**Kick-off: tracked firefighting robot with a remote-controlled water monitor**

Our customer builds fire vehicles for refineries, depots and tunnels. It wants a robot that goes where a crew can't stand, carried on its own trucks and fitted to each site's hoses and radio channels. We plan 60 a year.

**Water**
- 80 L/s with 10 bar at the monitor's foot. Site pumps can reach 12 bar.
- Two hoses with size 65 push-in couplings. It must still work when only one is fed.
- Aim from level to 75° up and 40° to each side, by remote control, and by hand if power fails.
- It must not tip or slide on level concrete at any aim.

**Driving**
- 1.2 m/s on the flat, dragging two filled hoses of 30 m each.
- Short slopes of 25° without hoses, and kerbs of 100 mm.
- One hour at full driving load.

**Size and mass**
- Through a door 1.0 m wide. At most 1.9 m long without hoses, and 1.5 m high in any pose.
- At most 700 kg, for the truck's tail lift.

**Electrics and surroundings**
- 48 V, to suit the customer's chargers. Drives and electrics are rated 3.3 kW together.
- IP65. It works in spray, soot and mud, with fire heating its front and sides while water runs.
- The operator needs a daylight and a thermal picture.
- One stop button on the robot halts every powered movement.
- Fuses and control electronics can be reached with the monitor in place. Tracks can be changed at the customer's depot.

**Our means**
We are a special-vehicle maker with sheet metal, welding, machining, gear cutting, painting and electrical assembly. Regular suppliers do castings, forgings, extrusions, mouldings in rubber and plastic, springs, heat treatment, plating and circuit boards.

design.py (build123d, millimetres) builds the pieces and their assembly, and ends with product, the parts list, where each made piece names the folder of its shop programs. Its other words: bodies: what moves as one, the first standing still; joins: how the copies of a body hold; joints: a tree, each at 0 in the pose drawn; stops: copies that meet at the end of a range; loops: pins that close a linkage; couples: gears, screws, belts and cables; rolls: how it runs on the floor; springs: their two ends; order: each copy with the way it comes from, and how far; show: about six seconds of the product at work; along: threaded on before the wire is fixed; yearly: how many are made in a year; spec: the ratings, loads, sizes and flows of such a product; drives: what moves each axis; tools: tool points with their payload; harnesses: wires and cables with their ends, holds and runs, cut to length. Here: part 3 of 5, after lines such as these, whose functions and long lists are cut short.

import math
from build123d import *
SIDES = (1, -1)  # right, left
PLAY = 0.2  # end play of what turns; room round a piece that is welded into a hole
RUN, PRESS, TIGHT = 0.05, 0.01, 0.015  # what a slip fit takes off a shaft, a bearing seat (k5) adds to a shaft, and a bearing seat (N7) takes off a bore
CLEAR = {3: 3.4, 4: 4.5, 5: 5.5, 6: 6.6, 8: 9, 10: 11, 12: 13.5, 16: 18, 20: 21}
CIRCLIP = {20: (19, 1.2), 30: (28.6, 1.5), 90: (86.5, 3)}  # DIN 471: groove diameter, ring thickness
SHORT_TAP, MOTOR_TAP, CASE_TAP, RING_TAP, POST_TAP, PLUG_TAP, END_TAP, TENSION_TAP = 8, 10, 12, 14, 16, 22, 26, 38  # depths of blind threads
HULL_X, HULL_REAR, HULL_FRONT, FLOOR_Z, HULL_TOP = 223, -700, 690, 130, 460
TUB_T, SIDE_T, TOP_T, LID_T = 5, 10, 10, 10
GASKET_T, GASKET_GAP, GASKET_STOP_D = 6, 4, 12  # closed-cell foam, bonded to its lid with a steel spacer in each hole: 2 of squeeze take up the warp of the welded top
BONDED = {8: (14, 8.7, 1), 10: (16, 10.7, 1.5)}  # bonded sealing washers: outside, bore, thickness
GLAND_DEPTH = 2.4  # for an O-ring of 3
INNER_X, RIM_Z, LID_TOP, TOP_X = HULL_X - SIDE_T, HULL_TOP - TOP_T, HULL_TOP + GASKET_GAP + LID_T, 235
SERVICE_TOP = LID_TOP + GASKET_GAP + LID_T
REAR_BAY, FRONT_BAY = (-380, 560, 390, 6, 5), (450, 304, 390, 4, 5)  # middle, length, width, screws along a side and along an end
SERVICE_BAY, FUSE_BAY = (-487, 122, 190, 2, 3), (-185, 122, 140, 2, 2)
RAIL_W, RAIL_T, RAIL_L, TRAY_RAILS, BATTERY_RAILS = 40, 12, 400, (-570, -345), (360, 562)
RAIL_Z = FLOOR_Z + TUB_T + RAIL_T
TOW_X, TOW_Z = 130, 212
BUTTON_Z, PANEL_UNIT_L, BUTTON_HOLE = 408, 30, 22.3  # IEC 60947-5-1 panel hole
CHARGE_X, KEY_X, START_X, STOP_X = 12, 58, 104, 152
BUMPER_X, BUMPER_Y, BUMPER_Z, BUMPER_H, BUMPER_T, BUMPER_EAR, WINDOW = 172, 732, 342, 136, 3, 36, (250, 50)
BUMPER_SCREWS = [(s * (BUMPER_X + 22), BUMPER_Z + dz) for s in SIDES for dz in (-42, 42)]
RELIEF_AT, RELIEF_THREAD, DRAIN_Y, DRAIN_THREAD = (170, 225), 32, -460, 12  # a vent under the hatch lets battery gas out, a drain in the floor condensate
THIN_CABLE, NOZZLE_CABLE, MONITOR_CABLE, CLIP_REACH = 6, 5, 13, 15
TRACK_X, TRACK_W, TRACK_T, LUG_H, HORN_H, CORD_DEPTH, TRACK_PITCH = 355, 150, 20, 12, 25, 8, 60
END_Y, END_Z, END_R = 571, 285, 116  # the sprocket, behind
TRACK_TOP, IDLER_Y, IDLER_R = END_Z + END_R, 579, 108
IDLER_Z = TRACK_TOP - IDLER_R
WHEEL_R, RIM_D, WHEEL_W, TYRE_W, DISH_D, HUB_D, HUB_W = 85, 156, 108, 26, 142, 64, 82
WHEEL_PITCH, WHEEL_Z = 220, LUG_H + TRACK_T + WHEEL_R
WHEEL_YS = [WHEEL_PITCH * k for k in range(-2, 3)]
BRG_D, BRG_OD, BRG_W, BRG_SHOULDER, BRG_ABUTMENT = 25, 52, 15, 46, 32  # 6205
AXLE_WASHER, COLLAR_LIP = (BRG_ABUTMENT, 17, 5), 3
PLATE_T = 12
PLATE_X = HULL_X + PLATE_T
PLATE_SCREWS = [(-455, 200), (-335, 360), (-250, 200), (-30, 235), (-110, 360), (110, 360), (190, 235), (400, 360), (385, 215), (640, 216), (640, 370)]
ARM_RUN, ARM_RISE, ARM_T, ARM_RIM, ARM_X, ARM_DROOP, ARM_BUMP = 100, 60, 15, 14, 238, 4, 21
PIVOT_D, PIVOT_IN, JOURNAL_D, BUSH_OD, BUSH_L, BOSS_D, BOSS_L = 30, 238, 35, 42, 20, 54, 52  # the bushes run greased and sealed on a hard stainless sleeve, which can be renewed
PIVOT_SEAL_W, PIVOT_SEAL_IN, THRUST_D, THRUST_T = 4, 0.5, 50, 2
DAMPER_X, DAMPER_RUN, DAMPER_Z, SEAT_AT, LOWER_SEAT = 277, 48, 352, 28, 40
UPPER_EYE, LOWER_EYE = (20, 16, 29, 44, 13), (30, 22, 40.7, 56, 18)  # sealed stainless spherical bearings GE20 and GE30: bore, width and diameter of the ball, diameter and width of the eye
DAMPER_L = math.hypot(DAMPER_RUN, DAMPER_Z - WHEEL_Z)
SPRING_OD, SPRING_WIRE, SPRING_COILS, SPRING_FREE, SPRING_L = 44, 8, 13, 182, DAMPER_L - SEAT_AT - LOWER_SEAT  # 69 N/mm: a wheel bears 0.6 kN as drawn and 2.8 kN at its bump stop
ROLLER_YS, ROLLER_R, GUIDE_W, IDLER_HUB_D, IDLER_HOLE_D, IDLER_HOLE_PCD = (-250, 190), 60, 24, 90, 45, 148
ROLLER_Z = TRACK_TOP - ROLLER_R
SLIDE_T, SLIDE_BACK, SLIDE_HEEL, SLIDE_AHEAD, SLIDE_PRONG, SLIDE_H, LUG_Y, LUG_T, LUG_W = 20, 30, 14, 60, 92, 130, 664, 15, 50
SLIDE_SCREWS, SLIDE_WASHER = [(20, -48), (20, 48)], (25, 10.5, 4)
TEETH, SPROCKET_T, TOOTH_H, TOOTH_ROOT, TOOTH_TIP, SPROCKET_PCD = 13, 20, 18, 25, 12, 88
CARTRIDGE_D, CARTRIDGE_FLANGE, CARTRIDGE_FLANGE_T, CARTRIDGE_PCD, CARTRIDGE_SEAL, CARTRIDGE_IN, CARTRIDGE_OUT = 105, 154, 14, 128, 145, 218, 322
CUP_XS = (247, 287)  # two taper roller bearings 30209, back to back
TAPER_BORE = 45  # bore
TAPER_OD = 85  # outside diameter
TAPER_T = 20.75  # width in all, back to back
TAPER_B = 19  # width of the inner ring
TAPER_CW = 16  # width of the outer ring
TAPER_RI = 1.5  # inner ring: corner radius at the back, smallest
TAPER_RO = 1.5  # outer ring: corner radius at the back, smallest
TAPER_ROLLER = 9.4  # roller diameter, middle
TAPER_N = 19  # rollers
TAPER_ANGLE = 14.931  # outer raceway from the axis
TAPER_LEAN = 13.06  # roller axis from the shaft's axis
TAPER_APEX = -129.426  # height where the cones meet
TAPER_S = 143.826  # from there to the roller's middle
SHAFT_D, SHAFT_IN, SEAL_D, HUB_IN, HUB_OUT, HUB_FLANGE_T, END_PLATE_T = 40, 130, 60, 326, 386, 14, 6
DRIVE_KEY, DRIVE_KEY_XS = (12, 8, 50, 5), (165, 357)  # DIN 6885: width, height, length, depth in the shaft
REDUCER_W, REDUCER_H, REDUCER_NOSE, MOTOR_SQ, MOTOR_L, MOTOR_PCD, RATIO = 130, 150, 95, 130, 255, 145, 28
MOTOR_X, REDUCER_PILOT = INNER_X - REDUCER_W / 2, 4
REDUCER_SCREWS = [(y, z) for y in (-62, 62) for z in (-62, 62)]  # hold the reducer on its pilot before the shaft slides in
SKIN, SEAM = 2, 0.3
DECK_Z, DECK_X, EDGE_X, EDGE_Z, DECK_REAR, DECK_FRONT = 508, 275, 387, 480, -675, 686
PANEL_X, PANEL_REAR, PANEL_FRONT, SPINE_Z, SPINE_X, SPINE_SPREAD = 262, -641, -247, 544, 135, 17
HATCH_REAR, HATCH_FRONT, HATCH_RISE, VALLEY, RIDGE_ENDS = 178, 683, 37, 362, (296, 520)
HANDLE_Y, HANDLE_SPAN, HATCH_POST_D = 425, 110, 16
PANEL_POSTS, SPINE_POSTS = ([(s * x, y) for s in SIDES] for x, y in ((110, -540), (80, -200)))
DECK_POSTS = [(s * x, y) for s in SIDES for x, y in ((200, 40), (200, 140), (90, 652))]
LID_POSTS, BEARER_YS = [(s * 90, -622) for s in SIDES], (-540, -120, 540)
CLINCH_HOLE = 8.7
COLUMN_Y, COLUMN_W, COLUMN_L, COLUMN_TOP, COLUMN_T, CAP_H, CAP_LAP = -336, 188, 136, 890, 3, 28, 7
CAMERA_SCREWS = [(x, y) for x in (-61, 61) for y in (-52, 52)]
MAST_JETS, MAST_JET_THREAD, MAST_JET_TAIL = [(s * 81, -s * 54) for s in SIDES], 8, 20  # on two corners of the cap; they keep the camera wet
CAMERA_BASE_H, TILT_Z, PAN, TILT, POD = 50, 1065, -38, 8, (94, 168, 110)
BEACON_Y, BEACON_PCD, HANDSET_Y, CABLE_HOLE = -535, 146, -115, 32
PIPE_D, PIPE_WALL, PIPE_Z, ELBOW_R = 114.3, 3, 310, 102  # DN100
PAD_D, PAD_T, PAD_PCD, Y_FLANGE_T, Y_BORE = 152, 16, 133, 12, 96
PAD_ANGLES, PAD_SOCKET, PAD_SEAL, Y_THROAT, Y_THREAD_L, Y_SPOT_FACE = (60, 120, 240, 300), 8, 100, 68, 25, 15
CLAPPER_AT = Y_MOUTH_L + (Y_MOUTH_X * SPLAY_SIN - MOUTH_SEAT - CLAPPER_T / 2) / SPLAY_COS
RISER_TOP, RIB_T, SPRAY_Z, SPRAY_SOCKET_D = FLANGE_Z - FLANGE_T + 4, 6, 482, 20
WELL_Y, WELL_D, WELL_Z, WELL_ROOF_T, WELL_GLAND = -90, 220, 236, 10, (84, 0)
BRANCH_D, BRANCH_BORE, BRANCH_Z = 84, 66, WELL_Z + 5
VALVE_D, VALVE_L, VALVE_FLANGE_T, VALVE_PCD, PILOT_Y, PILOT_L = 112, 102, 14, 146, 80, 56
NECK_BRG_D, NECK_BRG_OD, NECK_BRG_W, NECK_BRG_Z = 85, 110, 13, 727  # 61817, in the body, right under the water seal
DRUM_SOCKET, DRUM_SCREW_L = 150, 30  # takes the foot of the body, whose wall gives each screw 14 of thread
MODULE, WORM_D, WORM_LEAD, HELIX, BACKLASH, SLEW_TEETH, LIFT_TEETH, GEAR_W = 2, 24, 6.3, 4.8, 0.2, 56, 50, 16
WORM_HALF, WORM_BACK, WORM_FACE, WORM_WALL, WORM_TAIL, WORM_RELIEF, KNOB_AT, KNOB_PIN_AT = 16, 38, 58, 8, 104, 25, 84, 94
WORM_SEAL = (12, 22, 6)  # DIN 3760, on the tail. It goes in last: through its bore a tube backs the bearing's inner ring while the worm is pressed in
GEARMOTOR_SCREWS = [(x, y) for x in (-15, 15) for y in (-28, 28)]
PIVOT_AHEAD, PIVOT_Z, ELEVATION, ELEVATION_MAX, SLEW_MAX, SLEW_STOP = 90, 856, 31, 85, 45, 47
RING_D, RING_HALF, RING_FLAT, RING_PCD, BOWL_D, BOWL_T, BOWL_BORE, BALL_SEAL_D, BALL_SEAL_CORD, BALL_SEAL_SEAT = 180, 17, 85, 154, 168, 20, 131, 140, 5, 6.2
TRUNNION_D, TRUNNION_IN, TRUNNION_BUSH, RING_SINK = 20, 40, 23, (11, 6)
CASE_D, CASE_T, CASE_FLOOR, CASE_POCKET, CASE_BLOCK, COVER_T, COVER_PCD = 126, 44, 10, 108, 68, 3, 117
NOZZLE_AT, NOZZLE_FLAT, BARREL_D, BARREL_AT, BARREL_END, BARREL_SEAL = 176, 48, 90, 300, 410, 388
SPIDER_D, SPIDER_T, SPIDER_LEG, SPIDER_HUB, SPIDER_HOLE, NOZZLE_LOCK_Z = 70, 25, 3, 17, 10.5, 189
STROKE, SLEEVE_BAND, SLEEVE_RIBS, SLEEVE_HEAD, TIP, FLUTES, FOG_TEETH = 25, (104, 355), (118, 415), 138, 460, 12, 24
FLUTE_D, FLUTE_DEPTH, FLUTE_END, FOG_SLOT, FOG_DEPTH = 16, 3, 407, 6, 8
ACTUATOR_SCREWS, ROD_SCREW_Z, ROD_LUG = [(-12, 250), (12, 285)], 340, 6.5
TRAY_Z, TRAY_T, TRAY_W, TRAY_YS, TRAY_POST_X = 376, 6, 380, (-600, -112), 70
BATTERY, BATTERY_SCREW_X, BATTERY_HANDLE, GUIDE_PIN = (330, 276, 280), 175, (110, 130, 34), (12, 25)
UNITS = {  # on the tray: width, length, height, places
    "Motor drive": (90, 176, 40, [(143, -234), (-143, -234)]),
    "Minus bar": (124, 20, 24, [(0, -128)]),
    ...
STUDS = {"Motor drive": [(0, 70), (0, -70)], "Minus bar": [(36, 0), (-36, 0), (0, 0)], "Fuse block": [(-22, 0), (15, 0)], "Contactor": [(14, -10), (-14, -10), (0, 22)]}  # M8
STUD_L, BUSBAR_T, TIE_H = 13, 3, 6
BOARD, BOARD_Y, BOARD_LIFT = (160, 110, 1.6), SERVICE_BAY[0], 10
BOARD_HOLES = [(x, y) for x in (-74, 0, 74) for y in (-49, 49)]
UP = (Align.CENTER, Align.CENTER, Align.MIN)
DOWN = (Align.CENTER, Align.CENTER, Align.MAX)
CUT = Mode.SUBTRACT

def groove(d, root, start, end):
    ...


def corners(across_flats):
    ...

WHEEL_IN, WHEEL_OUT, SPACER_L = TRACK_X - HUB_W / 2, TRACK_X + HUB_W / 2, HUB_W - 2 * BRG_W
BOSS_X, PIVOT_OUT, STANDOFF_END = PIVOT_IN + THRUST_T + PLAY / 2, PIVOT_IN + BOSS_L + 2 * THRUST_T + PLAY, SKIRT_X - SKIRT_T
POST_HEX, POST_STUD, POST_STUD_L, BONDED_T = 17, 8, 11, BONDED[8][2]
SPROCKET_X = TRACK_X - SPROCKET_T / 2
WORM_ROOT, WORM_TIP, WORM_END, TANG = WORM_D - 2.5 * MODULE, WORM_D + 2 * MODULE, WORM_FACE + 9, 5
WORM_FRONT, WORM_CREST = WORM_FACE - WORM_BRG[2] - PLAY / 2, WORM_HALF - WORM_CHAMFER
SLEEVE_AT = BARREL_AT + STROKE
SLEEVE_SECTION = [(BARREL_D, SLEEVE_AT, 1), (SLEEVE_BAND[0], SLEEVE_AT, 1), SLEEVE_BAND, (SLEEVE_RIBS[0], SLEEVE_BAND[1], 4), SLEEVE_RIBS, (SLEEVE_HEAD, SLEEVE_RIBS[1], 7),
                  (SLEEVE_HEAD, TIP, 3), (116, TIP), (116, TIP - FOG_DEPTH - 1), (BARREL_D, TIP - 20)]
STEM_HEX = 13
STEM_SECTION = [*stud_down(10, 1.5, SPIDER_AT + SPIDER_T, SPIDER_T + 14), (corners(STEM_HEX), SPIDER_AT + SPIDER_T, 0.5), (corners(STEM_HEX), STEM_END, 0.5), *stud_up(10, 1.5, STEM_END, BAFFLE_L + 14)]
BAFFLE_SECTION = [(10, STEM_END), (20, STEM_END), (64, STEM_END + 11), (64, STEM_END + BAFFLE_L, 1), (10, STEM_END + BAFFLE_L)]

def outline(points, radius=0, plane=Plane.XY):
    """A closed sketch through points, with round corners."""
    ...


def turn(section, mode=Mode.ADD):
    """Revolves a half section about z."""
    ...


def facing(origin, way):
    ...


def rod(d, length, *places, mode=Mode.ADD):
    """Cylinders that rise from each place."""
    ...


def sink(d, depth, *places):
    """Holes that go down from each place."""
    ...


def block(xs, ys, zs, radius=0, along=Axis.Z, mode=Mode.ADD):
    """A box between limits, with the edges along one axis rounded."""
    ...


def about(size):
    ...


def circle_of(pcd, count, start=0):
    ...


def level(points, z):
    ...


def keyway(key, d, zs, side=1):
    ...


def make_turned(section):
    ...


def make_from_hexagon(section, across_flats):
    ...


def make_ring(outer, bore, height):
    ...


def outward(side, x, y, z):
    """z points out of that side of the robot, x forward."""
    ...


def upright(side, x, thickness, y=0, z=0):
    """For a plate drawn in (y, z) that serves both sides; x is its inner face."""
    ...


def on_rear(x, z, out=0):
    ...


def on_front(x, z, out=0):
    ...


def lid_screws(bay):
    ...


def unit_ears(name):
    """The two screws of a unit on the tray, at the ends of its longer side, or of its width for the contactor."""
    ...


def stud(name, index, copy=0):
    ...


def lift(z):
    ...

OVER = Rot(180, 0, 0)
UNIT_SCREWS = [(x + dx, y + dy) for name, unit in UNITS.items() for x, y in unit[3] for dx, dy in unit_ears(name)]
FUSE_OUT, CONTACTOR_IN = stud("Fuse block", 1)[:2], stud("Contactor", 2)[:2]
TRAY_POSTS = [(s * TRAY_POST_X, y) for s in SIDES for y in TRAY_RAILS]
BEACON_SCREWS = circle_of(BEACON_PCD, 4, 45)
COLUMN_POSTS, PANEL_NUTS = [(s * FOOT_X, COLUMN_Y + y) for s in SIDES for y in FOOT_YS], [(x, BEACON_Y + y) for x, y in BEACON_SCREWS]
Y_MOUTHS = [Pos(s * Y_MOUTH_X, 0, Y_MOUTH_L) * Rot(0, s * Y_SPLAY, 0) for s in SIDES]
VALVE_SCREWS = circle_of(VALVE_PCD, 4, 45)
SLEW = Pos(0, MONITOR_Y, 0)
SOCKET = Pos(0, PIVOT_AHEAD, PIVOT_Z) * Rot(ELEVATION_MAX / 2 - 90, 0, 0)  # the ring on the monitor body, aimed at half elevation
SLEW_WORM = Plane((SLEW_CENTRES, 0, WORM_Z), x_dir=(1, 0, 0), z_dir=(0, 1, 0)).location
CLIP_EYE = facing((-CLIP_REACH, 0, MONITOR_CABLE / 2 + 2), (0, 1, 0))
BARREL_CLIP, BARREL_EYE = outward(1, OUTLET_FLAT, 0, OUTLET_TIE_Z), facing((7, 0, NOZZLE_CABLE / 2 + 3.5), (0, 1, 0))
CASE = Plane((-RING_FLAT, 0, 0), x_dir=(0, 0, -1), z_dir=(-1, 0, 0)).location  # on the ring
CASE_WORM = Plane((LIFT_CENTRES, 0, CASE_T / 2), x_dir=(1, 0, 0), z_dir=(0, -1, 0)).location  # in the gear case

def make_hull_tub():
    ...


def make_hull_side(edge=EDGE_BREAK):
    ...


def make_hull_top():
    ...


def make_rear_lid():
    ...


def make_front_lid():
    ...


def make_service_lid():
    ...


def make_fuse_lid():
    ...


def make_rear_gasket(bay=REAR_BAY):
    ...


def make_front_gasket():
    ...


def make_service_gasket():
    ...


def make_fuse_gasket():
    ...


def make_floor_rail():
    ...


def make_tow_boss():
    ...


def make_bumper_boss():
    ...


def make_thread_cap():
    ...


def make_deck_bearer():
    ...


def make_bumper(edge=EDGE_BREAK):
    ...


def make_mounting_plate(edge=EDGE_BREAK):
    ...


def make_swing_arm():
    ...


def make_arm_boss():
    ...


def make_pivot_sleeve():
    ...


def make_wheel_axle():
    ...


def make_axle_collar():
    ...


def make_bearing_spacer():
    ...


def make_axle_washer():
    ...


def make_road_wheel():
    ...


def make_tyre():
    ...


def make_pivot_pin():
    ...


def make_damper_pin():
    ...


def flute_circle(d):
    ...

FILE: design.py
def make_pattern_sleeve():
    with BuildPart() as sleeve:
        turn(SLEEVE_SECTION)
        sink(FLUTE_D, TIP - SLEEVE_RIBS[1], *level(flute_circle(SLEEVE_HEAD), TIP))
        sink(FLUTE_D, SLEEVE_RIBS[1] - SLEEVE_AT, *level(flute_circle(SLEEVE_RIBS[0]), FLUTE_END))
        with Locations((0, 0, TIP)):
            with PolarLocations(SLEEVE_HEAD / 2 - 6, FOG_TEETH, 180 / FOG_TEETH):
                Box(20, FOG_SLOT, FOG_DEPTH, align=DOWN, mode=CUT)
        sink(6, 10, facing((0, -SLEEVE_BAND[0] / 2, ROD_SCREW_Z), (0, -1, 0)))
    return sleeve.part


def make_spider():
    with BuildPart() as spider:
        with BuildSketch() as star:
            with PolarLocations(0, 3):
                Rectangle(SPIDER_D, SPIDER_LEG, align=(Align.MIN, Align.CENTER))
            Circle(SPIDER_HUB / 2)
            Circle(SPIDER_D / 2 - PLAY, mode=Mode.INTERSECT)
            fillet(star.vertices().filter_by(lambda v: math.hypot(v.X, v.Y) < SPIDER_HUB), 4.5)
        extrude(amount=SPIDER_T)
        rod(SPIDER_HOLE, SPIDER_T, mode=CUT)
    return spider.part


def make_baffle_stem():
    return make_from_hexagon(STEM_SECTION, STEM_HEX)


def make_baffle():
    return make_turned(BAFFLE_SECTION)


# Electrics

def make_tray():
    with BuildPart() as tray:
        block(about(TRAY_W), TRAY_YS, (0, TRAY_T), 12)
        rod(CLEAR[6], TRAY_T, *TRAY_POSTS, mode=CUT)
        rod(5, TRAY_T, *UNIT_SCREWS, mode=CUT)
        rod(3, TRAY_T, *[(x, BOARD_Y + y) for x, y in BOARD_HOLES], mode=CUT)
    return tray.part


def make_busbar():
    with BuildPart() as bar:
        block(about(20), (CONTACTOR_IN[1] - 12, FUSE_OUT[1] + 12), (0, BUSBAR_T), 4)
        rod(CLEAR[8], BUSBAR_T, FUSE_OUT, CONTACTOR_IN, mode=CUT)
    return bar.part


def make_control_board():
    with BuildPart() as board:
        Box(*BOARD, align=UP)
        rod(3.2, BOARD[2], *BOARD_HOLES, mode=CUT)
    return board.part


# Standard parts

HEXAGON = {5: 8, 6: 10, 8: 13, 10: 16, 12: 18, 16: 24}


def hexagon(across_flats, zs, mode=Mode.ADD):
    extrude(outline(circle_of(corners(across_flats), 6), plane=Plane.XY.offset(zs[0])), zs[1] - zs[0], mode=mode)


def make_cap_screw(d, length):
    head, key = {3: (5.5, 2.5), 4: (7, 3), 5: (8.5, 4), 6: (10, 5), 8: (13, 6), 10: (16, 8)}[d]
    with BuildPart() as screw:
        turn([(0, -length), (d, -length), (d, 0), (head, 0), (head, d), (0, d)])
        hexagon(key, (d / 2, d), CUT)
    return screw.part


def make_button_screw(d, length):
    head, key = {4: (7.6, 2.5), 5: (9.5, 3), 6: (10.5, 4), 8: (14, 5)}[d]
    with BuildPart() as screw:
        turn([(0, -length), (d, -length), (d, 0), (head, 0), (0.9 * head, 0.25 * d), (0.5 * head, 0.55 * d), (0, 0.55 * d)])
        hexagon(key, (0.2 * d, d), CUT)
    return screw.part


def make_drum_screw():
    with BuildPart() as screw:
        turn([(0, -DRUM_SCREW_L), (8, -DRUM_SCREW_L), (8, -4.95), (17.9, 0), (0, 0)])
        hexagon(5, (-3, 0), CUT)
    return screw.part


def make_bolt(d, length):
    with BuildPart() as bolt:
        rod(d, length, (0, 0, -length))
        hexagon(HEXAGON[d], (0, 0.625 * d))
    return bolt.part


def make_nut(d, height, across_flats=None):
    with BuildPart() as nut:
        hexagon(across_flats or HEXAGON[d], (0, height))
        Hole(d / 2)
    return nut.part


def make_lock_nut(d, body, height):
    with BuildPart() as nut:
        hexagon(HEXAGON[d], (0, body))
        rod(HEXAGON[d] - 2, height)
        Hole(d / 2)
    return nut.part


def make_clinch_nut():
    return make_turned([(6, -0.9), (CLINCH_HOLE, -0.9), (CLINCH_HOLE, 0), (11, 0), (11, 4), (6, 4)])


def make_pivot_bush():
    return make_turned([(JOURNAL_D, 0, 0.3), (BUSH_OD + 2 * TIGHT, 0, 0.5), (BUSH_OD + 2 * TIGHT, BUSH_L, 0.5), (JOURNAL_D, BUSH_L, 0.3)])


def make_set_screw(d, length):
    with BuildPart() as screw:
        turn([(0, -length), (d, -length, d / 10), (d, 0), (0, 0)])
        hexagon(d / 2, (-d, 0), CUT)
    return screw.part


def make_spring_pin(d, length):
    with BuildPart() as pin:
        turn([(0.625 * d, 0), (0.8 * d, 0), (d, d / 4), (d, length - d / 4), (0.8 * d, length), (0.625 * d, length)])
        block((-d, 0), about(1), (0, length), mode=CUT)
    return pin.part


def make_trunnion_bush(length):
    return make_ring(TRUNNION_BUSH + 2 * TIGHT, TRUNNION_D + 0.03, length)


def make_circlip(d):
    seat, thickness = CIRCLIP[d]
    with BuildPart() as clip:
        add(make_ring(seat + min(0.2 * d + 3, 15), seat, thickness))
        block((-d, 0), about(3), (0, thickness), mode=CUT)
    return clip.part


def make_key(key):
    with BuildPart() as piece:
        with BuildSketch(Plane.YZ.offset(-key[3])):
            SlotOverall(key[2], key[0], rotation=90)
        extrude(amount=key[1])
    return piece.part


def make_o_ring(bore, cord):
    with BuildPart() as ring:
        Torus((bore + cord) / 2, cord / 2)
    return ring.part


def make_dowel(d, length):
    with BuildPart() as pin:
        rod(d, length)
    return pin.part


def make_stud(d, length):
    with BuildPart() as piece:
        rod(d, length, (0, 0, -length))
    return piece.part


def make_taper_outer_ring():
    slope = math.tan(math.radians(TAPER_ANGLE))
    with BuildPart() as ring:
        Cylinder(TAPER_OD / 2, TAPER_CW, align=(Align.CENTER, Align.CENTER, Align.MIN))
        fillet(ring.edges().filter_by(GeomType.CIRCLE).sort_by(Axis.Z)[0], TAPER_RO)
        Cone(0.04 - TAPER_APEX * slope, 0.04 + (TAPER_CW - TAPER_APEX) * slope, TAPER_CW, align=(Align.CENTER, Align.CENTER, Align.MIN), mode=Mode.SUBTRACT)
    return ring.part


def make_taper_inner_ring():
    half = math.radians(TAPER_ANGLE - TAPER_LEAN)  # the roller's own taper
    slope = math.tan(math.radians(TAPER_LEAN) - half)
    long = 0.68 * TAPER_B
    low, high = TAPER_T - 0.87 * TAPER_B, TAPER_T - 0.19 * TAPER_B  # the raceway lies between two ribs
    r_low, r_high = (low - TAPER_APEX) * slope + 0.05, (high - TAPER_APEX) * slope + 0.05
    cage = (TAPER_BORE + TAPER_OD) / 4 + 0.2 * TAPER_ROLLER
    flare = 0.41 * TAPER_B * math.tan(math.radians(TAPER_LEAN))
    with BuildPart() as ring:
        with Locations((0, 0, (low + high) / 2)):
            Cone(cage - flare, cage + flare, 0.82 * TAPER_B)
            Cone(cage - flare - 0.12 * TAPER_ROLLER, cage + flare - 0.12 * TAPER_ROLLER, 0.82 * TAPER_B, mode=Mode.SUBTRACT)
        with Locations(*[Rot(0, 0, 360 * k / TAPER_N) * Pos(0, 0, TAPER_APEX) * Rot(0, TAPER_LEAN, 0) * Pos(0, 0, TAPER_S) for k in range(TAPER_N)]):
            Cone((TAPER_S - long / 2) * math.tan(half), (TAPER_S + long / 2) * math.tan(half), long)
        with BuildSketch(Plane.XZ):
            Polygon((TAPER_BORE / 2, TAPER_T - TAPER_B), (r_low + 0.12 * TAPER_ROLLER, TAPER_T - TAPER_B), (r_low + 0.12 * TAPER_ROLLER, low), (r_low, low), (r_high, high),
                    (r_high + 0.35 * TAPER_ROLLER, high), (r_high + 0.35 * TAPER_ROLLER, TAPER_T), (TAPER_BORE / 2, TAPER_T), align=None)
        revolve(axis=Axis.Z)
        fillet(ring.edges().filter_by(GeomType.CIRCLE).group_by(Axis.Z)[-1].sort_by(SortBy.RADIUS)[0], TAPER_RI)
    return ring.part


def make_neck_race(seat, land):
    """A ring of the neck bearing; the row of balls is drawn as a bead on the inner one."""
    middle = NECK_BRG_W / 2
    return make_turned([(seat, 0), (land, 0), (land, middle - 3), (land + 6, middle), (land, middle + 3), (land, NECK_BRG_W), (seat, NECK_BRG_W)])


def make_worm_seal():
    shaft, outside, width = WORM_SEAL
    return make_turned([(shaft - RUN, 0), (outside, 0), (outside, width, 0.5), (shaft - RUN, width, 0.5)])


def make_shaft_nut():
    with BuildPart() as nut:
        add(make_ring(65, TAPER_BORE, 10))
        with PolarLocations(32.5, 4):
            Box(5, 6, 10, align=UP, mode=CUT)
    return nut.part


def make_tow_eye():
    with BuildPart() as eye:
        turn([(0, -30), (20, -30), (20, 0), (40, 0), (40, 8), (26, 15), (0, 15)])
        with Locations(Pos(0, 0, 36.5) * Rot(0, 90, 0)):
            Torus(28, 8)
    return eye.part


def make_gland(bore, thread=20):
    with BuildPart() as gland:
        turn([(0, -9), (thread, -9), (thread, 10), (thread + 3, 10), (thread + 3, 24, 4), (0, 24)])
        hexagon(thread + 4, (0, 5))
        Hole(bore / 2)
    return gland.part


def make_screw_in(thread, length, across_flats, head):
    """A fitting with a male thread under a hexagon; head is its half section above the seat."""
    with BuildPart() as fitting:
        turn([(0, -length), (thread, -length), (thread, 0), *head])
        hexagon(across_flats, (0, head[0][1]))
    return fitting.part


def make_tie_mount():
    with BuildPart() as mount:
        block(about(20), about(20), (0, 2), 2)
        block(about(8), about(12), (2, TIE_H))
        block(about(8), about(6), (2, 4), mode=CUT)
    return mount.part


def make_cable_clip():
    with BuildPart() as clip:
        block((-CLIP_REACH, 7), about(14), (0, 2))
        with Locations(CLIP_EYE):
            Cylinder(MONITOR_CABLE / 2 + 1.9, 14)
            Cylinder(MONITOR_CABLE / 2, 14, mode=CUT)
        Hole(CLEAR[5] / 2)
    return clip.part


def make_barrel_clip():
    with BuildPart() as clip:
        block(about(20), about(14), (0, 3), 3)
        with Locations(BARREL_EYE):
            Cylinder(NOZZLE_CABLE / 2 + 1, 12)
            Cylinder(NOZZLE_CABLE / 2, 14, mode=CUT)
        add(Pos(-4, 0, 3) * make_screw_in(4, 1, 7, [(6.5, 3), (6.5, 7, 2), (0, 7)]))
    return clip.part


def make_board_standoff():
    with BuildPart() as standoff:
        hexagon(5.5, (0, BOARD_LIFT))
        rod(3, 6, (0, 0, -6))
        sink(3, 7, (0, 0, BOARD_LIFT))
    return standoff.part


def make_handle():
    with BuildPart() as handle:
        block(about(HANDLE_SPAN + 22), about(26), (-20, 42), 15, Axis.Y)
        block(about(HANDLE_SPAN - 20), about(26), (-20, 31), 9, Axis.Y, CUT)
        split(bisect_by=Plane.XY)
        fillet(handle.edges().filter_by(Plane.XZ).filter_by_position(Axis.Z, 1, 50), 3)
        rod(6, 10, *[(s * HANDLE_SPAN / 2, 0, -10) for s in SIDES])
    return handle.part


def make_knob():
    with BuildPart() as knob:
        turn([(12, 0), (22, 0), (22, 24), (64, 32, 3), (64, 50, 6), (0, 50), (0, 21), (12, 21)])
        rod(20, 40, *level(circle_of(74, 6), 20), mode=CUT)
        sink(4, 22, facing((11, 0, KNOB_PIN_AT - KNOB_AT), (1, 0, 0)))
    return knob.part


def make_pipe_elbow():
    with BuildPart() as elbow:
        with BuildSketch():
            Circle(PIPE_D / 2)
            Circle(PIPE_D / 2 - PIPE_WALL, mode=CUT)
        revolve(axis=Axis((0, -ELBOW_R, 0), (-1, 0, 0)), revolution_arc=90)
    return elbow.part


def make_pipe_branch():
    with BuildPart() as branch:
        add(make_ring(BRANCH_D, BRANCH_BORE, PIPE_Z - BRANCH_Z))
        rod(PIPE_D, BRANCH_D + 2, facing((0, -BRANCH_D / 2 - 1, PIPE_Z - BRANCH_Z), (0, 1, 0)), mode=CUT)
    return branch.part


# Bought units

def track_line(out):
    """The closed line at a distance outside the track's running face, from the top of the sprocket backward."""
    wheels = [(Vector(-END_Y, END_Z), END_R), (Vector(WHEEL_YS[0], WHEEL_Z), WHEEL_R), (Vector(WHEEL_YS[-1], WHEEL_Z), WHEEL_R), (Vector(IDLER_Y, IDLER_Z), IDLER_R)]
    pairs = list(zip(wheels, wheels[1:] + wheels[:1]))
    normals = [(b - a).normalized().rotate(Axis.Z, -math.degrees(math.acos((r - s) / (b - a).length))) for (a, r), (b, s) in pairs]
    edges = []
    for k, ((a, r), (b, s)) in enumerate(pairs):
        edges.append(Edge.make_three_point_arc(*(a + n.normalized() * (r + out) for n in (normals[k - 1], normals[k - 1] + normals[k], normals[k]))))
        edges.append(Edge.make_line(a + normals[k] * (r + out), b + normals[k] * (s + out)))
    return edges


def make_track():
    cord = track_line(CORD_DEPTH)
    length = sum(e.length for e in cord)
    links = round(length / TRACK_PITCH)

    def point(along, out, side):
        along %= length
        for edge in cord:
            if along <= edge.length + 1e-6:
                return edge @ (along / edge.length) + (edge % (along / edge.length)).cross(Vector(0, 0, 1)) * (out - CORD_DEPTH) + Vector(0, 0, side)
            along -= edge.length

    def tooth(along, side, root, tip):
        return Wire.make_polygon([point(along + s * width / 2, out, side) for s, (width, out) in ((-1, root), (1, root), (1, tip), (-1, tip))])

    stations = [k * length / links for k in range(links)]
    with BuildPart() as track:
        extrude(Face(Wire(track_line(TRACK_T)), [Wire(track_line(0))]), TRACK_W / 2, both=True)
        chevron = ((4, -TRACK_W / 2 + 1), (TRACK_PITCH / 2 + 2, 0), (4, TRACK_W / 2 - 1))
        add([Solid.make_loft([tooth(at + lead, side, (28, TRACK_T - 4), (14, TRACK_T + LUG_H)) for lead, side in chevron], ruled=True) for at in stations])
        add([Solid.extrude(Face(tooth(at + TRACK_PITCH / 2, s * (GUIDE_W / 2 + 2), (26, 3), (10, -HORN_H))), (0, 0, s * 12)) for at in stations for s in SIDES])
        add([Solid.extrude(Face(tooth(at, -13, (29, -2), (29, TRACK_T + 3))), (0, 0, 26)) for at in stations], mode=CUT)
    return track.part


def damper_length(arm_turn):
    axle = Vector(-ARM_RUN, -ARM_RISE).rotate(Axis.Z, -arm_turn) + Vector(ARM_RUN, ARM_RISE)
    return (Vector(DAMPER_RUN, DAMPER_Z - WHEEL_Z) - axle).length


DAMPER_IN, DAMPER_OUT = DAMPER_L - damper_length(ARM_BUMP), damper_length(-ARM_DROOP) - DAMPER_L
ROD_END = DAMPER_L - LOWER_SEAT
DAMPER_TUBE = ROD_END - 5 - DAMPER_IN


def damper_eye(eye, z):
    _, _, ball, outside, width = eye
    with Locations(Pos(0, 0, z) * Rot(0, 90, 0)):
        Cylinder(outside / 2, width)
        Sphere((ball + RUN) / 2, mode=CUT)


def make_eye_ball(eye):
    bore, width, d = eye[:3]
    with BuildPart() as ball:
        Sphere(d / 2)
        Box(2 * d, 2 * d, width, mode=Mode.INTERSECT)
        Hole(bore / 2)
    return ball.part


def make_damper_body():
    with BuildPart() as body:
        turn([(0, 18), (20, 18), (20, SEAT_AT - 5), (SPRING_OD, SEAT_AT - 5), (SPRING_OD, SEAT_AT), (26, SEAT_AT), (26, DAMPER_TUBE), (12.1, DAMPER_TUBE),
              (12.1, DAMPER_TUBE - 14), (22.1, DAMPER_TUBE - 14), (22.1, SEAT_AT + 5), (0, SEAT_AT + 5)])
        damper_eye(UPPER_EYE, 0)
    return body.part


def make_damper_rod():
    piston = DAMPER_TUBE - 14 - DAMPER_OUT
    return make_turned([(0, piston - 12), (22, piston - 12), (22, piston), (12, piston), (12, ROD_END - 5), (26, ROD_END - 5), (26, ROD_END), (10, ROD_END), (10, ROD_END + 14), (0, ROD_END + 14)])


def make_damper_eye():
    with BuildPart() as eye:
        turn([(10, ROD_END), (SPRING_OD, ROD_END), (SPRING_OD, ROD_END + 5), (22, ROD_END + 5), (22, ROD_END + POST_TAP), (10, ROD_END + POST_TAP)])
        damper_eye(LOWER_EYE, DAMPER_L)
        rod(10, POST_TAP, (0, 0, ROD_END), mode=CUT)
    return eye.part


MOTOR_SEAT = Plane((REDUCER_NOSE, 0, MOTOR_X), x_dir=(0, 1, 0), z_dir=(1, 0, 0)).location
MOTOR_SCREWS = circle_of(MOTOR_PCD, 4, 45)


def make_reducer_case():
    with BuildPart() as case:
        block(about(REDUCER_H), about(REDUCER_H), (INNER_X - REDUCER_W, INNER_X), 24)
        with Locations(MOTOR_SEAT):
            block(about(MOTOR_SQ - 4), about(MOTOR_SQ - 4), (-30, 0), 10)
            sink(110.1, 5, (0, 0))
            sink(40.2, REDUCER_NOSE, (0, 0))
            sink(8, 18, *MOTOR_SCREWS)
        turn([(TAPER_OD, INNER_X), (CARTRIDGE_D - PLAY, INNER_X), (CARTRIDGE_D - PLAY, INNER_X + REDUCER_PILOT, 1), (TAPER_OD, INNER_X + REDUCER_PILOT)])
        sink(8, 18, *level(REDUCER_SCREWS, INNER_X))
        sink(60.2, REDUCER_W - 10, (0, 0, INNER_X))
        sink(122, 18, (0, 0, MOTOR_X - 19))
        sink(10, 20, *level(circle_of(CARTRIDGE_PCD, 6), INNER_X))
    return case.part


def make_reducer_output():
    with BuildPart() as sleeve:
        zs = (INNER_X - REDUCER_W + 10 + PLAY, INNER_X - 2)
        turn([(SHAFT_D, zs[0]), (60, zs[0]), *groove(60, 120, MOTOR_X - 36, MOTOR_X - 20 - PLAY), (60, zs[1]), (SHAFT_D, zs[1], 1)])
        keyway(DRIVE_KEY, SHAFT_D, zs)
    return sleeve.part


def make_reducer_input():
    with BuildPart() as pinion:
        turn([(0, 31 - REDUCER_NOSE), (40, 31 - REDUCER_NOSE, 8), (40, -6), (22, -6), (22, -47), (0, -47)])
        block((0, 14), about(6), (-47, -6), mode=CUT)
    return pinion.part


def make_motor_stator():
    with BuildPart() as motor:
        block(about(MOTOR_SQ - 2), about(MOTOR_SQ - 2), (12, MOTOR_L - 65))
        chamfer(motor.edges().filter_by(Axis.Z), 36)
        block(about(MOTOR_SQ - 1), about(MOTOR_SQ - 1), (0, 12), 10)
        rod(110, MOTOR_L + 4, (0, 0, -4))
        rod(CLEAR[8], 12, *MOTOR_SCREWS, mode=CUT)
        rod(25.2, 204, (0, 0, -4), mode=CUT)
        rod(23, 8, (0, 25, MOTOR_L))
        rod(12, 8, (0, -25, MOTOR_L))
    return motor.part


def make_motor_rotor():
    with BuildPart() as rotor:
        turn([(0, -45), (22, -45), (22, -4), (25, -4), (25, 199.8), (0, 199.8)])
        block((0, 13.5), about(6), (-42, -10))
    return rotor.part


GEARMOTOR_L, MOTOR_SOCKET = 158, facing((33, 0, 45), (1, 0, 0))


def make_gearmotor():
    with BuildPart() as motor:
        rod(54, GEARMOTOR_L)
        fillet(motor.edges().sort_by(Axis.Z)[-1], 17)
        block(about(54), about(CASE_BLOCK), (0, 8), 8)
        rod(CLEAR[5], 8, *GEARMOTOR_SCREWS, mode=CUT)
        rod(27, 12, mode=CUT)
        rod(12.1, 50, mode=CUT)
        rod(14, 10, MOTOR_SOCKET * lift(-10))
    return motor.part

def make_gearmotor_shaft():
    with BuildPart() as shaft:
        rod(12, 48, (0, 0, 1.8))
        for side in SIDES:
            block((side * (TANG - RUN) / 2, side * 7), about(14), (0, 9.5), mode=CUT)
    return shaft.part


ROD_Y = -SLEEVE_BAND[0] / 2 - 12
ACTUATOR_SOCKET = (14, ROD_Y - 14, 192)


def make_actuator():
    with BuildPart() as case:
        block(about(62), (-NOZZLE_FLAT - 46, -NOZZLE_FLAT), (200, BARREL_AT - 1), 7, None)
        seats = [facing((x, -NOZZLE_FLAT - 46, z), (0, -1, 0)) for x, z in ACTUATOR_SCREWS]
        sink(CLEAR[5], 46, *seats)
        sink(9.5, 8, *seats)
        sink(10.1, BARREL_AT - 270 + STROKE, (0, ROD_Y, BARREL_AT))
        rod(14, 8, ACTUATOR_SOCKET)
    return case.part


def make_actuator_rod():
    with BuildPart() as piece:
        rod(10, ROD_SCREW_Z - 275, (0, ROD_Y, 270))
        block(about(14), (ROD_Y - ROD_LUG, -SLEEVE_BAND[0] / 2), (ROD_SCREW_Z - 8, ROD_SCREW_Z + 8))
        sink(6.2, 20, facing((0, ROD_Y - ROD_LUG, ROD_SCREW_Z), (0, -1, 0)))
    return piece.part


def make_gauge():
    return make_turned([(0, -7), (10, -7), (10, 0), (15, 0), (15, 9), (42, 9, 2), (42, 32, 1), (37, 32), (37, 30), (0, 30)])


def make_camera_base():
    with BuildPart() as base:
        block(about(140), about(122), (0, 8), 9)
        block(about(112), about(112), (8, CAMERA_BASE_H), 36)
        rod(CLEAR[6], 8, *CAMERA_SCREWS, mode=CUT)
        sink(80.2, 20, (0, 0, CAMERA_BASE_H))
        rod(18, 10, (0, 0, -10))
    return base.part


def make_camera_yoke():
    tilt_axis = TILT_Z - COLUMN_TOP
    with BuildPart() as yoke:
        block(about(104), about(112), (CAMERA_BASE_H + 3, tilt_axis + 52))
        fillet(yoke.edges().filter_by(Axis.X).group_by(Axis.Z)[-1], 40)
        fillet(yoke.edges().filter_by(Plane.YZ).filter_by_position(Axis.Z, CAMERA_BASE_H + 5, 2 * tilt_axis), 12)
        rod(80, 23, (0, 0, CAMERA_BASE_H - 20))
        sink(50.2, 104, facing((52, 0, tilt_axis), (1, 0, 0)))
    return yoke.part


POD_X = 55 + POD[0] / 2
POD_FRONTS = [facing((s * POD_X, POD[1] / 2, -3), (0, 1, 0)) for s in SIDES]


def make_camera_pods():
    with BuildPart() as pods:
        for side in SIDES:
            with Locations((side * POD_X, 0)):
                block(*map(about, POD), 16, Axis.Y)
                block(about(POD[0] + 3), (-POD[1] / 2 + 6, POD[1] / 2 - 3), (8, POD[2] / 2 + 1.5), 17, Axis.Y)
        rod(50, 120, facing((-60, 0, 0), (1, 0, 0)))
        sink(84, 3, *POD_FRONTS)
    return pods.part


def make_camera_window():
    return make_turned([(0, -3), (84, -3), (84, 7, 2), (62, 7), (56, 2), (0, 2)])


def make_camera_wiper():
    with BuildPart() as wiper:
        rod(8, 4, (0, -36, 7))
        block(about(4), (-36, 22), (9, 11))
        block(about(2), (-20, 22), (2, 9))
    return wiper.part


BEACON_RIM, BEACON_PORT = 112, facing((62, 0, 30), (1, 0, 0))


def make_beacon_foot():
    with BuildPart() as foot:
        turn([(40, 0), (168, 0), (168, 8, 2), (40, 8)])
        rod(CLEAR[6], 8, *BEACON_SCREWS, mode=CUT)
    return foot.part


def make_beacon_body():
    with BuildPart() as body:
        turn([(0, -8), (14, -8), (14, 1), (40, 1), (40, 8), (102, 8), (122, 84), (134, 88), (134, 100, 2), (126, 100), (126, BEACON_RIM, 2), (0, BEACON_RIM)])
        horn = facing((0, -86, 50), (0, -1, 0))
        rod(70, 60, horn * lift(-60))
        sink(58, 4, horn)
        sink(9, 16, horn, *[horn * Pos(p) for p in circle_of(36, 8)])
        rod(26, 14, BEACON_PORT * lift(-14))
    return body.part


def make_beacon_lens():
    with BuildPart() as lens:
        rod(94, 86, (0, 0, BEACON_RIM))
        fillet(lens.edges().sort_by(Axis.Z)[-1], 34)
    return lens.part


def make_beacon_cage():
    radius, shoulder = 57, BEACON_RIM + 52
    with BuildPart() as hoop:
        with BuildLine(Plane.XZ):
            Line((radius, BEACON_RIM), (radius, shoulder))
            ThreePointArc((radius, shoulder), (0, shoulder + radius), (-radius, shoulder))
            Line((-radius, shoulder), (-radius, BEACON_RIM))
        with BuildSketch(Plane((radius, 0, BEACON_RIM))):
            Rectangle(3, 3)
        sweep()
    with BuildPart() as cage:
        with PolarLocations(0, 3, angular_range=180):
            add(hoop.part)
        for z, r in ((BEACON_RIM + 18, radius), (BEACON_RIM + 46, radius), (shoulder + 24, 51)):
            add(lift(z) * make_ring(2 * r + 5, 2 * r - 1, 3))
    return cage.part


def make_aerial(length, coil):
    return make_turned([(0, -14), (16, -14), (16, 0), (22, 0), (22, 8), (14, 12), (14, 58), (17, 58), (17, 72), (7, 78), (3.5, 100),
                        *groove(3.5, 8, coil, coil + 42), (3, length - 7), (6, length - 7), (6, length, 2), (0, length)])


HANDSET = (232, 84, 200)
HANDSET_AERIALS = [Pos(x, 10, HANDSET[2] + 2) * Rot(-12, 0, 0) for x in (34, 92)]


def make_handset():
    with BuildPart() as handset:
        block(about(HANDSET[0]), about(HANDSET[1]), (0, HANDSET[2]), 16, None)
        with Locations(Plane((0, -HANDSET[1] / 2, HANDSET[2] / 2), x_dir=(1, 0, 0), z_dir=(0, -1, 0))):
            block((-92, 38), (-30, 76), (-3, 0), 4, mode=CUT)
            rod(16, 4, *[(x, y) for x in (60, 84) for y in (4, 30, 56)])
            rod(12, 20, (-64, -56), (0, -56))
            sink(22, 6, (70, -46))
        sink(12, 10, *HANDSET_AERIALS)
    return handset.part


def make_handset_aerial():
    return make_turned([(0, -10), (12, -10), (12, 0), (15, 0), (14, 62), (9, 70), (7, 180, 2), (0, 180)])


def make_handset_stop():
    return make_turned([(0, -6), (22, -6), (22, 8), (34, 8), (34, 20, 4), (0, 20)])


def make_panel_unit(head):
    """A 22 mm button, switch or socket; head is its half section in front of the wall."""
    return make_turned([(0, -PANEL_UNIT_L), (20, -PANEL_UNIT_L), (20, -16), (22, -16), (22, 0), *head])


def make_key_switch():
    with BuildPart() as switch:
        add(make_panel_unit([(29, 0), (29, 12, 2), (18, 12), (18, 18), (0, 18)]))
        block(about(3), about(20), (18, 40))
    return switch.part


def make_lamp_bar():
    with BuildPart() as bar:
        block(about(WINDOW[0] - 6), about(WINDOW[1] - 6), (0, 34), 6)
        turn([(0, -18), (22, -18), (22, 0), (0, 0)])
        sink(32, 3, *[(x, 0, 34) for x in (-96, -56, 56, 96)])
        sink(22, 5, (0, 0, 34))
    return bar.part


SOCKET_IN, SOCKET_L, QUARTER_THREAD, UNION_THREAD, QUARTER_PITCH = PIPE_D / 2 - PIPE_WALL, 23, 13.2, 16.7, 1.337  # G1/4 and G3/8, ISO 228
SOCKET_OUT, UNION_TAIL = SOCKET_IN + SOCKET_L, 10
VALVE_X, COIL_AT, TRANSMITTER_L = SOCKET_OUT + UNION_TAIL, 14, 52
MAST_OUTLETS = [facing((36, -25, 6 * s), (0, -1, 0)) for s in SIDES]


def make_spray_socket():
    return make_turned([(8, 0), (SPRAY_SOCKET_D - PLAY, 0), (SPRAY_SOCKET_D - PLAY, SOCKET_L - 12), (UNION_THREAD, SOCKET_L - 12), (UNION_THREAD, SOCKET_L), (8, SOCKET_L)])


def make_spray_valve():
    with BuildPart() as valve:
        block((0, 44), about(30), (-14, 14), 3)
        rod(11, UNION_TAIL, facing((0, 0, 0), (-1, 0, 0)))
        rod(14.6, 3, facing((-UNION_TAIL, 0, 0), (1, 0, 0)))
        rod(27, 46, facing((COIL_AT, -15, 0), (0, -1, 0)))
        rod(14, 10, facing((44, 0, 0), (1, 0, 0)), facing((32, 15, 0), (0, 1, 0)))
        rod(10, 10, *[at * lift(-10) for at in MAST_OUTLETS])
    return valve.part


def make_relief_valve():
    """It hangs below its flange, with its outlet at the bottom and its pilot and coil in front."""
    with BuildPart() as valve:
        block(about(VALVE_D + 16), about(VALVE_D + 16), (-VALVE_FLANGE_T, 0), 12)
        rod(VALVE_D, VALVE_L, (0, 0, -VALVE_L))
        block(about(26), (0, PILOT_Y), (-VALVE_FLANGE_T - 14, -4), 3)
        rod(30, PILOT_L - 4, (0, PILOT_Y, -PILOT_L))
        turn([(PAD_SEAL - 1, 0), (PAD_SEAL - 1, -GLAND_DEPTH), (PAD_SEAL + 7, -GLAND_DEPTH), (PAD_SEAL + 7, 0)], CUT)
        sink(BRANCH_BORE, VALVE_FLANGE_T, (0, 0))
        rod(100, 20, (0, 0, -VALVE_L), mode=CUT)
        sink(CLEAR[10], VALVE_FLANGE_T, *VALVE_SCREWS)
    return valve.part


def make_union_nut():
    with BuildPart() as nut:
        hexagon(22, (-10, 6))
        rod(UNION_THREAD, 13, (0, 0, -10), mode=CUT)
        Hole(5.6)
    return nut.part


def make_spray_jet():
    """The slot in the side of its head throws a wide fan up and back over the deck."""
    with BuildPart() as jet:
        turn([(4, -18), (12, -18), (12, 0), (20, 0), (20, 15, 2), (0, 15), (0, 13), (4, 13)])
        with Locations(Pos(0, 0, 11) * Rot(-25, 0, 0)):
            block(about(24), (1, 14), about(1.2), mode=CUT)
    return jet.part


def make_mast_jet():
    with BuildPart() as jet:
        add(make_screw_in(MAST_JET_THREAD, MAST_JET_TAIL, 12, [(9, 7), (9, 14), (12, 14), (12, 24, 2), (0, 24)]))
        Hole(0.75)
    return jet.part


BATTERY_Y, BATTERY_POLES = sum(BATTERY_RAILS) / 2, [(-110, -110), (110, -110)]
BATTERY_SCREWS = [(s * BATTERY_SCREW_X, y) for s in SIDES for y in BATTERY_RAILS]
BATTERY_PINS, BATTERY_SOCKET = [(s * TRAY_POST_X, y) for s, y in zip(SIDES, BATTERY_RAILS)], (-148, -75, BATTERY[2] + 10)


def make_battery():
    with BuildPart() as battery:
        block(about(BATTERY[0]), about(BATTERY[1]), (0, BATTERY[2]), 10)
        block(about(2 * BATTERY_SCREW_X + 26), about(BATTERY[1] - 40), (0, 5))
        rod(CLEAR[8], 5, *[(x, y - BATTERY_Y) for x, y in BATTERY_SCREWS], mode=CUT)
        rod(GUIDE_PIN[0] + 0.5, GUIDE_PIN[1] + 2, *[(x, y - BATTERY_Y) for x, y in BATTERY_PINS], mode=CUT)
        rod(8, STUD_L, *level(BATTERY_POLES, BATTERY[2]))
        with Locations(BATTERY_SOCKET):
            block(about(26), (0, 24), about(20), 3)
        apart, span, height = BATTERY_HANDLE
        with Locations(*[(s * apart, 0, BATTERY[2]) for s in SIDES]):
            block(about(16), about(span), (0, height), 3)
            block(about(16), about(span - 16), (0, height - 6), mode=CUT)
    return battery.part


def make_unit(name):
    """A cased unit with two ears and its M8 terminal studs."""
    width, length, height, _ = UNITS[name]
    with BuildPart() as unit:
        block(about(width), about(length), (0, height), 3)
        with Locations(*unit_ears(name)):
            Box(15, 15, 3, align=UP)
            Hole(CLEAR[5] / 2)
        if name in STUDS:
            rod(8, STUD_L, *level(STUDS[name], height))
    return unit.part


# Where the copies stand

STATIONS = [(s, y) for s in SIDES for y in WHEEL_YS]
AXLES = [outward(s, 0, y, WHEEL_Z) for s, y in STATIONS]
PIVOTS = [outward(s, 0, y + ARM_RUN, WHEEL_Z + ARM_RISE) for s, y in STATIONS]
BOSS_ENDS = [at * end for at in PIVOTS for end in (lift(BOSS_X), lift(BOSS_X + BOSS_L) * OVER)]
DAMPER_PINS = [outward(s, 0, y + DAMPER_RUN, DAMPER_Z) for s, y in STATIONS]
DAMPERS = [Plane((s * DAMPER_X, y + DAMPER_RUN, DAMPER_Z), x_dir=(1, 0, 0), z_dir=(0, -DAMPER_RUN, WHEEL_Z - DAMPER_Z)).location for s, y in STATIONS]
DRIVES = [outward(s, 0, -END_Y, END_Z) for s in SIDES]
IDLERS = [outward(s, 0, IDLER_Y, IDLER_Z) for s in SIDES]
ROLLERS = [outward(s, 0, y, ROLLER_Z) for s in SIDES for y in ROLLER_YS]
LUGS = [Plane((s * (PLATE_X + SLIDE_T / 2), LUG_Y, IDLER_Z), x_dir=(s, 0, 0), z_dir=(0, 1, 0)).location for s in SIDES]
HUBS = AXLES + IDLERS + ROLLERS
WHEEL_BEARINGS = [at * lift(x) for at in HUBS for x in (WHEEL_IN, WHEEL_OUT - BRG_W)]
TAPER_BEARINGS = [at * seat for at in DRIVES for seat in (lift(CUP_XS[0]) * OVER, lift(CUP_XS[1]))]
INLET, WELL = on_rear(0, PIPE_Z, PAD_T), Pos(0, WELL_Y, WELL_Z)
MOUTHS, CLAPPER = [INLET * at for at in Y_MOUTHS], INLET * lift(CLAPPER_AT) * Rot(0, 90, 0)
RING = SLEW * SOCKET
JET = RING * Rot(ELEVATION - ELEVATION_MAX / 2, 0, 0)
SLEEVE = JET * lift(-STROKE)
LEFT_TRUNNION = JET * CASE * lift(-RING_FLAT)
WORM_SEATS = [SLEW * SLEW_WORM, RING * CASE * CASE_WORM]
WORMS = [WORM_SEATS[0], WORM_SEATS[1] * Rot(0, 0, (ELEVATION_MAX / 2 - ELEVATION) * LIFT_TEETH)]
GEARMOTORS = [at * lift(WORM_FACE) * Rot(0, 0, 90 * k) for k, at in enumerate(WORM_SEATS)]
WORM_BEARINGS = [at * lift(z) for at in WORM_SEATS for z in (-WORM_BACK, WORM_FRONT)]
COLUMN, CAMERA, BEACON, CONSOLE = Pos(0, COLUMN_Y, SPINE_Z), Pos(0, COLUMN_Y, COLUMN_TOP), Pos(0, BEACON_Y, SPINE_Z), Pos(6, HANDSET_Y, SPINE_Z)
PODS = Pos(0, COLUMN_Y, TILT_Z) * Rot(0, 0, PAN) * Rot(TILT, 0, 0)
POLES = [(x, BATTERY_Y + y, RAIL_Z + BATTERY[2]) for x, y in BATTERY_POLES]
TERMINALS = POLES + [stud(name, k, copy) for name, studs in STUDS.items() for copy in range(len(UNITS[name][3])) for k in range(len(studs))]
LID_SEATS = [p for bay, z in ((REAR_BAY, LID_TOP), (FRONT_BAY, LID_TOP), (SERVICE_BAY, SERVICE_TOP), (FUSE_BAY, SERVICE_TOP)) for p in level(lid_screws(bay), z)]
POST_SEATS = level(DECK_POSTS, HULL_TOP) + level(LID_POSTS + COLUMN_POSTS, LID_TOP) + level(PANEL_POSTS + SPINE_POSTS, SERVICE_TOP)
DECK_SEATS = [(x, y, DECK_Z + SKIN * (PANEL_FRONT < y < HATCH_REAR)) for x, y in DECK_POSTS + LID_POSTS]
CARTRIDGE_SEATS = [at * Pos(x, y, HULL_X + CARTRIDGE_FLANGE_T) for at in DRIVES for x, y in circle_of(CARTRIDGE_PCD, 6)]
REDUCER_SEATS = [at * Pos(x, y, HULL_X) for at in DRIVES for x, y in REDUCER_SCREWS]
SPROCKET_SEATS = [at * Pos(x, y, SPROCKET_X + SPROCKET_T) for at in DRIVES for x, y in circle_of(SPROCKET_PCD, 6, 30)]
SLIDE_SEATS = [at * Pos(y, z, PLATE_X + SLIDE_T) for at in IDLERS for y, z in SLIDE_SCREWS]
BUTTON_XS = (CHARGE_X, KEY_X, START_X, STOP_X)
TIES = {  # the copy that a tie mount is bonded to, and its place; the cable runs along y
    **{f"{pole} {end}": ("Hull top-1", Pos(x, y, RIM_Z) * OVER) for pole, x in (("plus", -140), ("minus", 140)) for end, y in (("front", 230), ("rear", -22))},
    **{f"lamp {end}": ("Hull side-1", Pos(INNER_X, y, 405) * Rot(0, -90, 0)) for end, y in (("front", 520), ("middle", 310), ("rear", 100))},
    **{f"charger {k}": ("Hull side-2", Pos(-INNER_X, 220 - 200 * k, 425) * Rot(0, 90, 0)) for k in range(5)},
    "radio": ("Tray-1", Pos(-87, -232, TRAY_Z)), "monitor": ("Tray-1", Pos(-62, -222, TRAY_Z)), "deck": ("Tray-1", Pos(86, -222, TRAY_Z)),
    "supply": ("Tray-1", Pos(98, -385, TRAY_Z)), "coil": ("Tray-1", Pos(0, -350, TRAY_Z)),
    **{name: ("Rear lid-1", Pos(x, y, LID_TOP) * Rot(0, 0, turn)) for name, x, y, turn in (  # beside the two small lids, which lift out with no tie cut
        ("video", -168, -200, 0), ("video rear", -170, -460, -20), ("data", -144, -215, 0), ("data middle", -144, -500, 0), ("data rear", 0, -594, 90), ("camera", -120, -230, 0),
        ("beacon", 160, -200, 0), ("beacon rear", 160, -370, 0), ("mast hoses", 124, -230, 0))},
    "hose": ("Hull top-1", Pos(0, 200, HULL_TOP) * Rot(0, 0, 90)),
    "elevation": ("Gear case-1", RING * CASE * Pos(CASE_D / 2 + 11, 10, CASE_T)),
}

if __name__ == "__main__":
    def at_each(piece, places, above=0):
        return [(place if isinstance(place, Location) else Pos(place)) * lift(above) * piece for place in places]

    def on_tray(name):
        return at_each(make_unit(name), level(UNITS[name][3], TRAY_Z))

    assembly = Compound(children=[
        Pos() * make_hull_tub(),  # Hull tub-1
        *at_each(make_hull_side(), [upright(s, INNER_X, SIDE_T) for s in SIDES]),  # Hull side
        lift(RIM_Z) * make_hull_top(),  # Hull top-1
        *at_each(make_floor_rail(), [(0, y, RAIL_Z - RAIL_T) for y in TRAY_RAILS + BATTERY_RAILS]),  # Floor rail
        *at_each(make_tow_boss(), [on_rear(s * TOW_X, TOW_Z, -TUB_T) for s in SIDES]),  # Tow boss
        *at_each(make_tow_eye(), [on_rear(s * TOW_X, TOW_Z) for s in SIDES]),  # Tow eye
        *at_each(make_bumper_boss(), [on_front(x, z, -TUB_T) for x, z in BUMPER_SCREWS]),  # Bumper boss
        *at_each(make_thread_cap(), [outward(s, INNER_X, y, z) * OVER for s in SIDES for y, z in PLATE_SCREWS] + [WELL * Pos(x, y, WELL_ROOF_T) for x, y in VALVE_SCREWS]),  # Thread cap
        *at_each(make_deck_bearer(), [Pos(0, y, 0) * Rot(0, 0, a) * Rot(90, 0, 0) * lift(-RIB_T / 2) for a in (0, 180) for y in BEARER_YS]),  # Deck bearer
        lift(HULL_TOP) * make_rear_gasket(),  # Rear gasket-1
        lift(HULL_TOP) * make_front_gasket(),  # Front gasket-1
        lift(LID_TOP) * make_service_gasket(),  # Service gasket-1
        lift(LID_TOP) * make_fuse_gasket(),  # Fuse gasket-1
        lift(LID_TOP - LID_T) * make_rear_lid(),  # Rear lid-1
        lift(LID_TOP - LID_T) * make_front_lid(),  # Front lid-1
        lift(SERVICE_TOP - LID_T) * make_service_lid(),  # Service lid-1
        lift(SERVICE_TOP - LID_T) * make_fuse_lid(),  # Fuse lid-1
        *at_each(make_ring(GASKET_STOP_D, 8.4, GASKET_GAP), LID_SEATS, -LID_T - GASKET_GAP),  # Stop washer
        *at_each(make_ring(*BONDED[8]), LID_SEATS + POST_SEATS + REDUCER_SEATS),  # Bonded washer
        *at_each(make_cap_screw(8, 25), LID_SEATS, BONDED_T),  # Lid screw
        Pos() * make_bumper(),  # Bumper-1
        *at_each(make_button_screw(8, 20), [on_front(x, z, BUMPER_T) for x, z in BUMPER_SCREWS]),  # Bumper screw
        on_front(0, BUMPER_Z) * make_lamp_bar(),  # Lamp bar-1
        Pos(*RELIEF_AT, HULL_TOP) * make_screw_in(RELIEF_THREAD, 10, 41, [(RELIEF_THREAD, 8), (40, 8), (40, 20, 3), (0, 20)]),  # Relief vent-1
        Pos(0, DRAIN_Y, FLOOR_Z) * OVER * make_screw_in(DRAIN_THREAD, TUB_T, 17, [(DRAIN_THREAD, 6), (16, 6), (16, 10, 2), (0, 10)]),  # Hull drain-1

        *at_each(make_track(), [outward(1, s * TRACK_X, 0, 0) for s in SIDES]),  # Track
        *at_each(make_mounting_plate(), [upright(s, HULL_X, PLATE_T) for s in SIDES]),  # Mounting plate
        *at_each(make_cap_screw(10, 25), [outward(s, PLATE_X, y, z) for s in SIDES for y, z in PLATE_SCREWS]),  # Plate screw
        *at_each(make_swing_arm(), [upright(s, ARM_X, ARM_T, y + ARM_RUN, WHEEL_Z + ARM_RISE) * Rot(0, 0, math.degrees(math.atan2(-ARM_RISE, -ARM_RUN))) for s, y in STATIONS]),  # Swing arm
        *at_each(make_arm_boss(), PIVOTS, BOSS_X),  # Arm boss
        *at_each(make_wheel_axle(), AXLES),  # Wheel axle
        *at_each(make_pivot_bush(), BOSS_ENDS, PIVOT_SEAL_IN + PIVOT_SEAL_W),  # Pivot bush
        *at_each(make_ring(BUSH_OD, JOURNAL_D - RUN, PIVOT_SEAL_W), BOSS_ENDS, PIVOT_SEAL_IN),  # Pivot seal
        *at_each(make_pivot_sleeve(), PIVOTS, PIVOT_IN + THRUST_T),  # Pivot sleeve
        *at_each(make_ring(THRUST_D, PIVOT_D + PLAY, THRUST_T), [at * lift(x) for at in PIVOTS for x in (PIVOT_IN, PIVOT_OUT - THRUST_T)]),  # Thrust washer
        *at_each(make_pivot_pin(), PIVOTS),  # Pivot pin
        *at_each(make_road_wheel(), [at * lift(TRACK_X) for at in AXLES]),  # Road wheel
        *at_each(make_tyre(), [at * lift(TRACK_X + x) for at in AXLES for x in (-WHEEL_W / 2, WHEEL_W / 2 - TYRE_W)]),  # Tyre
        *at_each(make_ring(33.6, BRG_D, BRG_W), WHEEL_BEARINGS),  # Wheel bearing inner ring
        *at_each(make_ring(BRG_OD, 33.8, BRG_W), WHEEL_BEARINGS),  # Wheel bearing outer ring
        *at_each(make_axle_collar(), AXLES),  # Axle collar
        *at_each(make_bearing_spacer(), HUBS, WHEEL_IN + BRG_W),  # Bearing spacer
        *at_each(make_axle_washer(), HUBS, WHEEL_OUT),  # Axle washer
        *at_each(make_lock_nut(16, 14.8, 19.6), HUBS, WHEEL_OUT + AXLE_WASHER[2]),  # Axle nut
        *at_each(make_damper_pin(), DAMPER_PINS),  # Damper pin
        *at_each(make_damper_body(), DAMPERS),  # Damper body
        *at_each(make_damper_rod(), DAMPERS),  # Damper rod
        *at_each(make_damper_eye(), DAMPERS),  # Damper eye
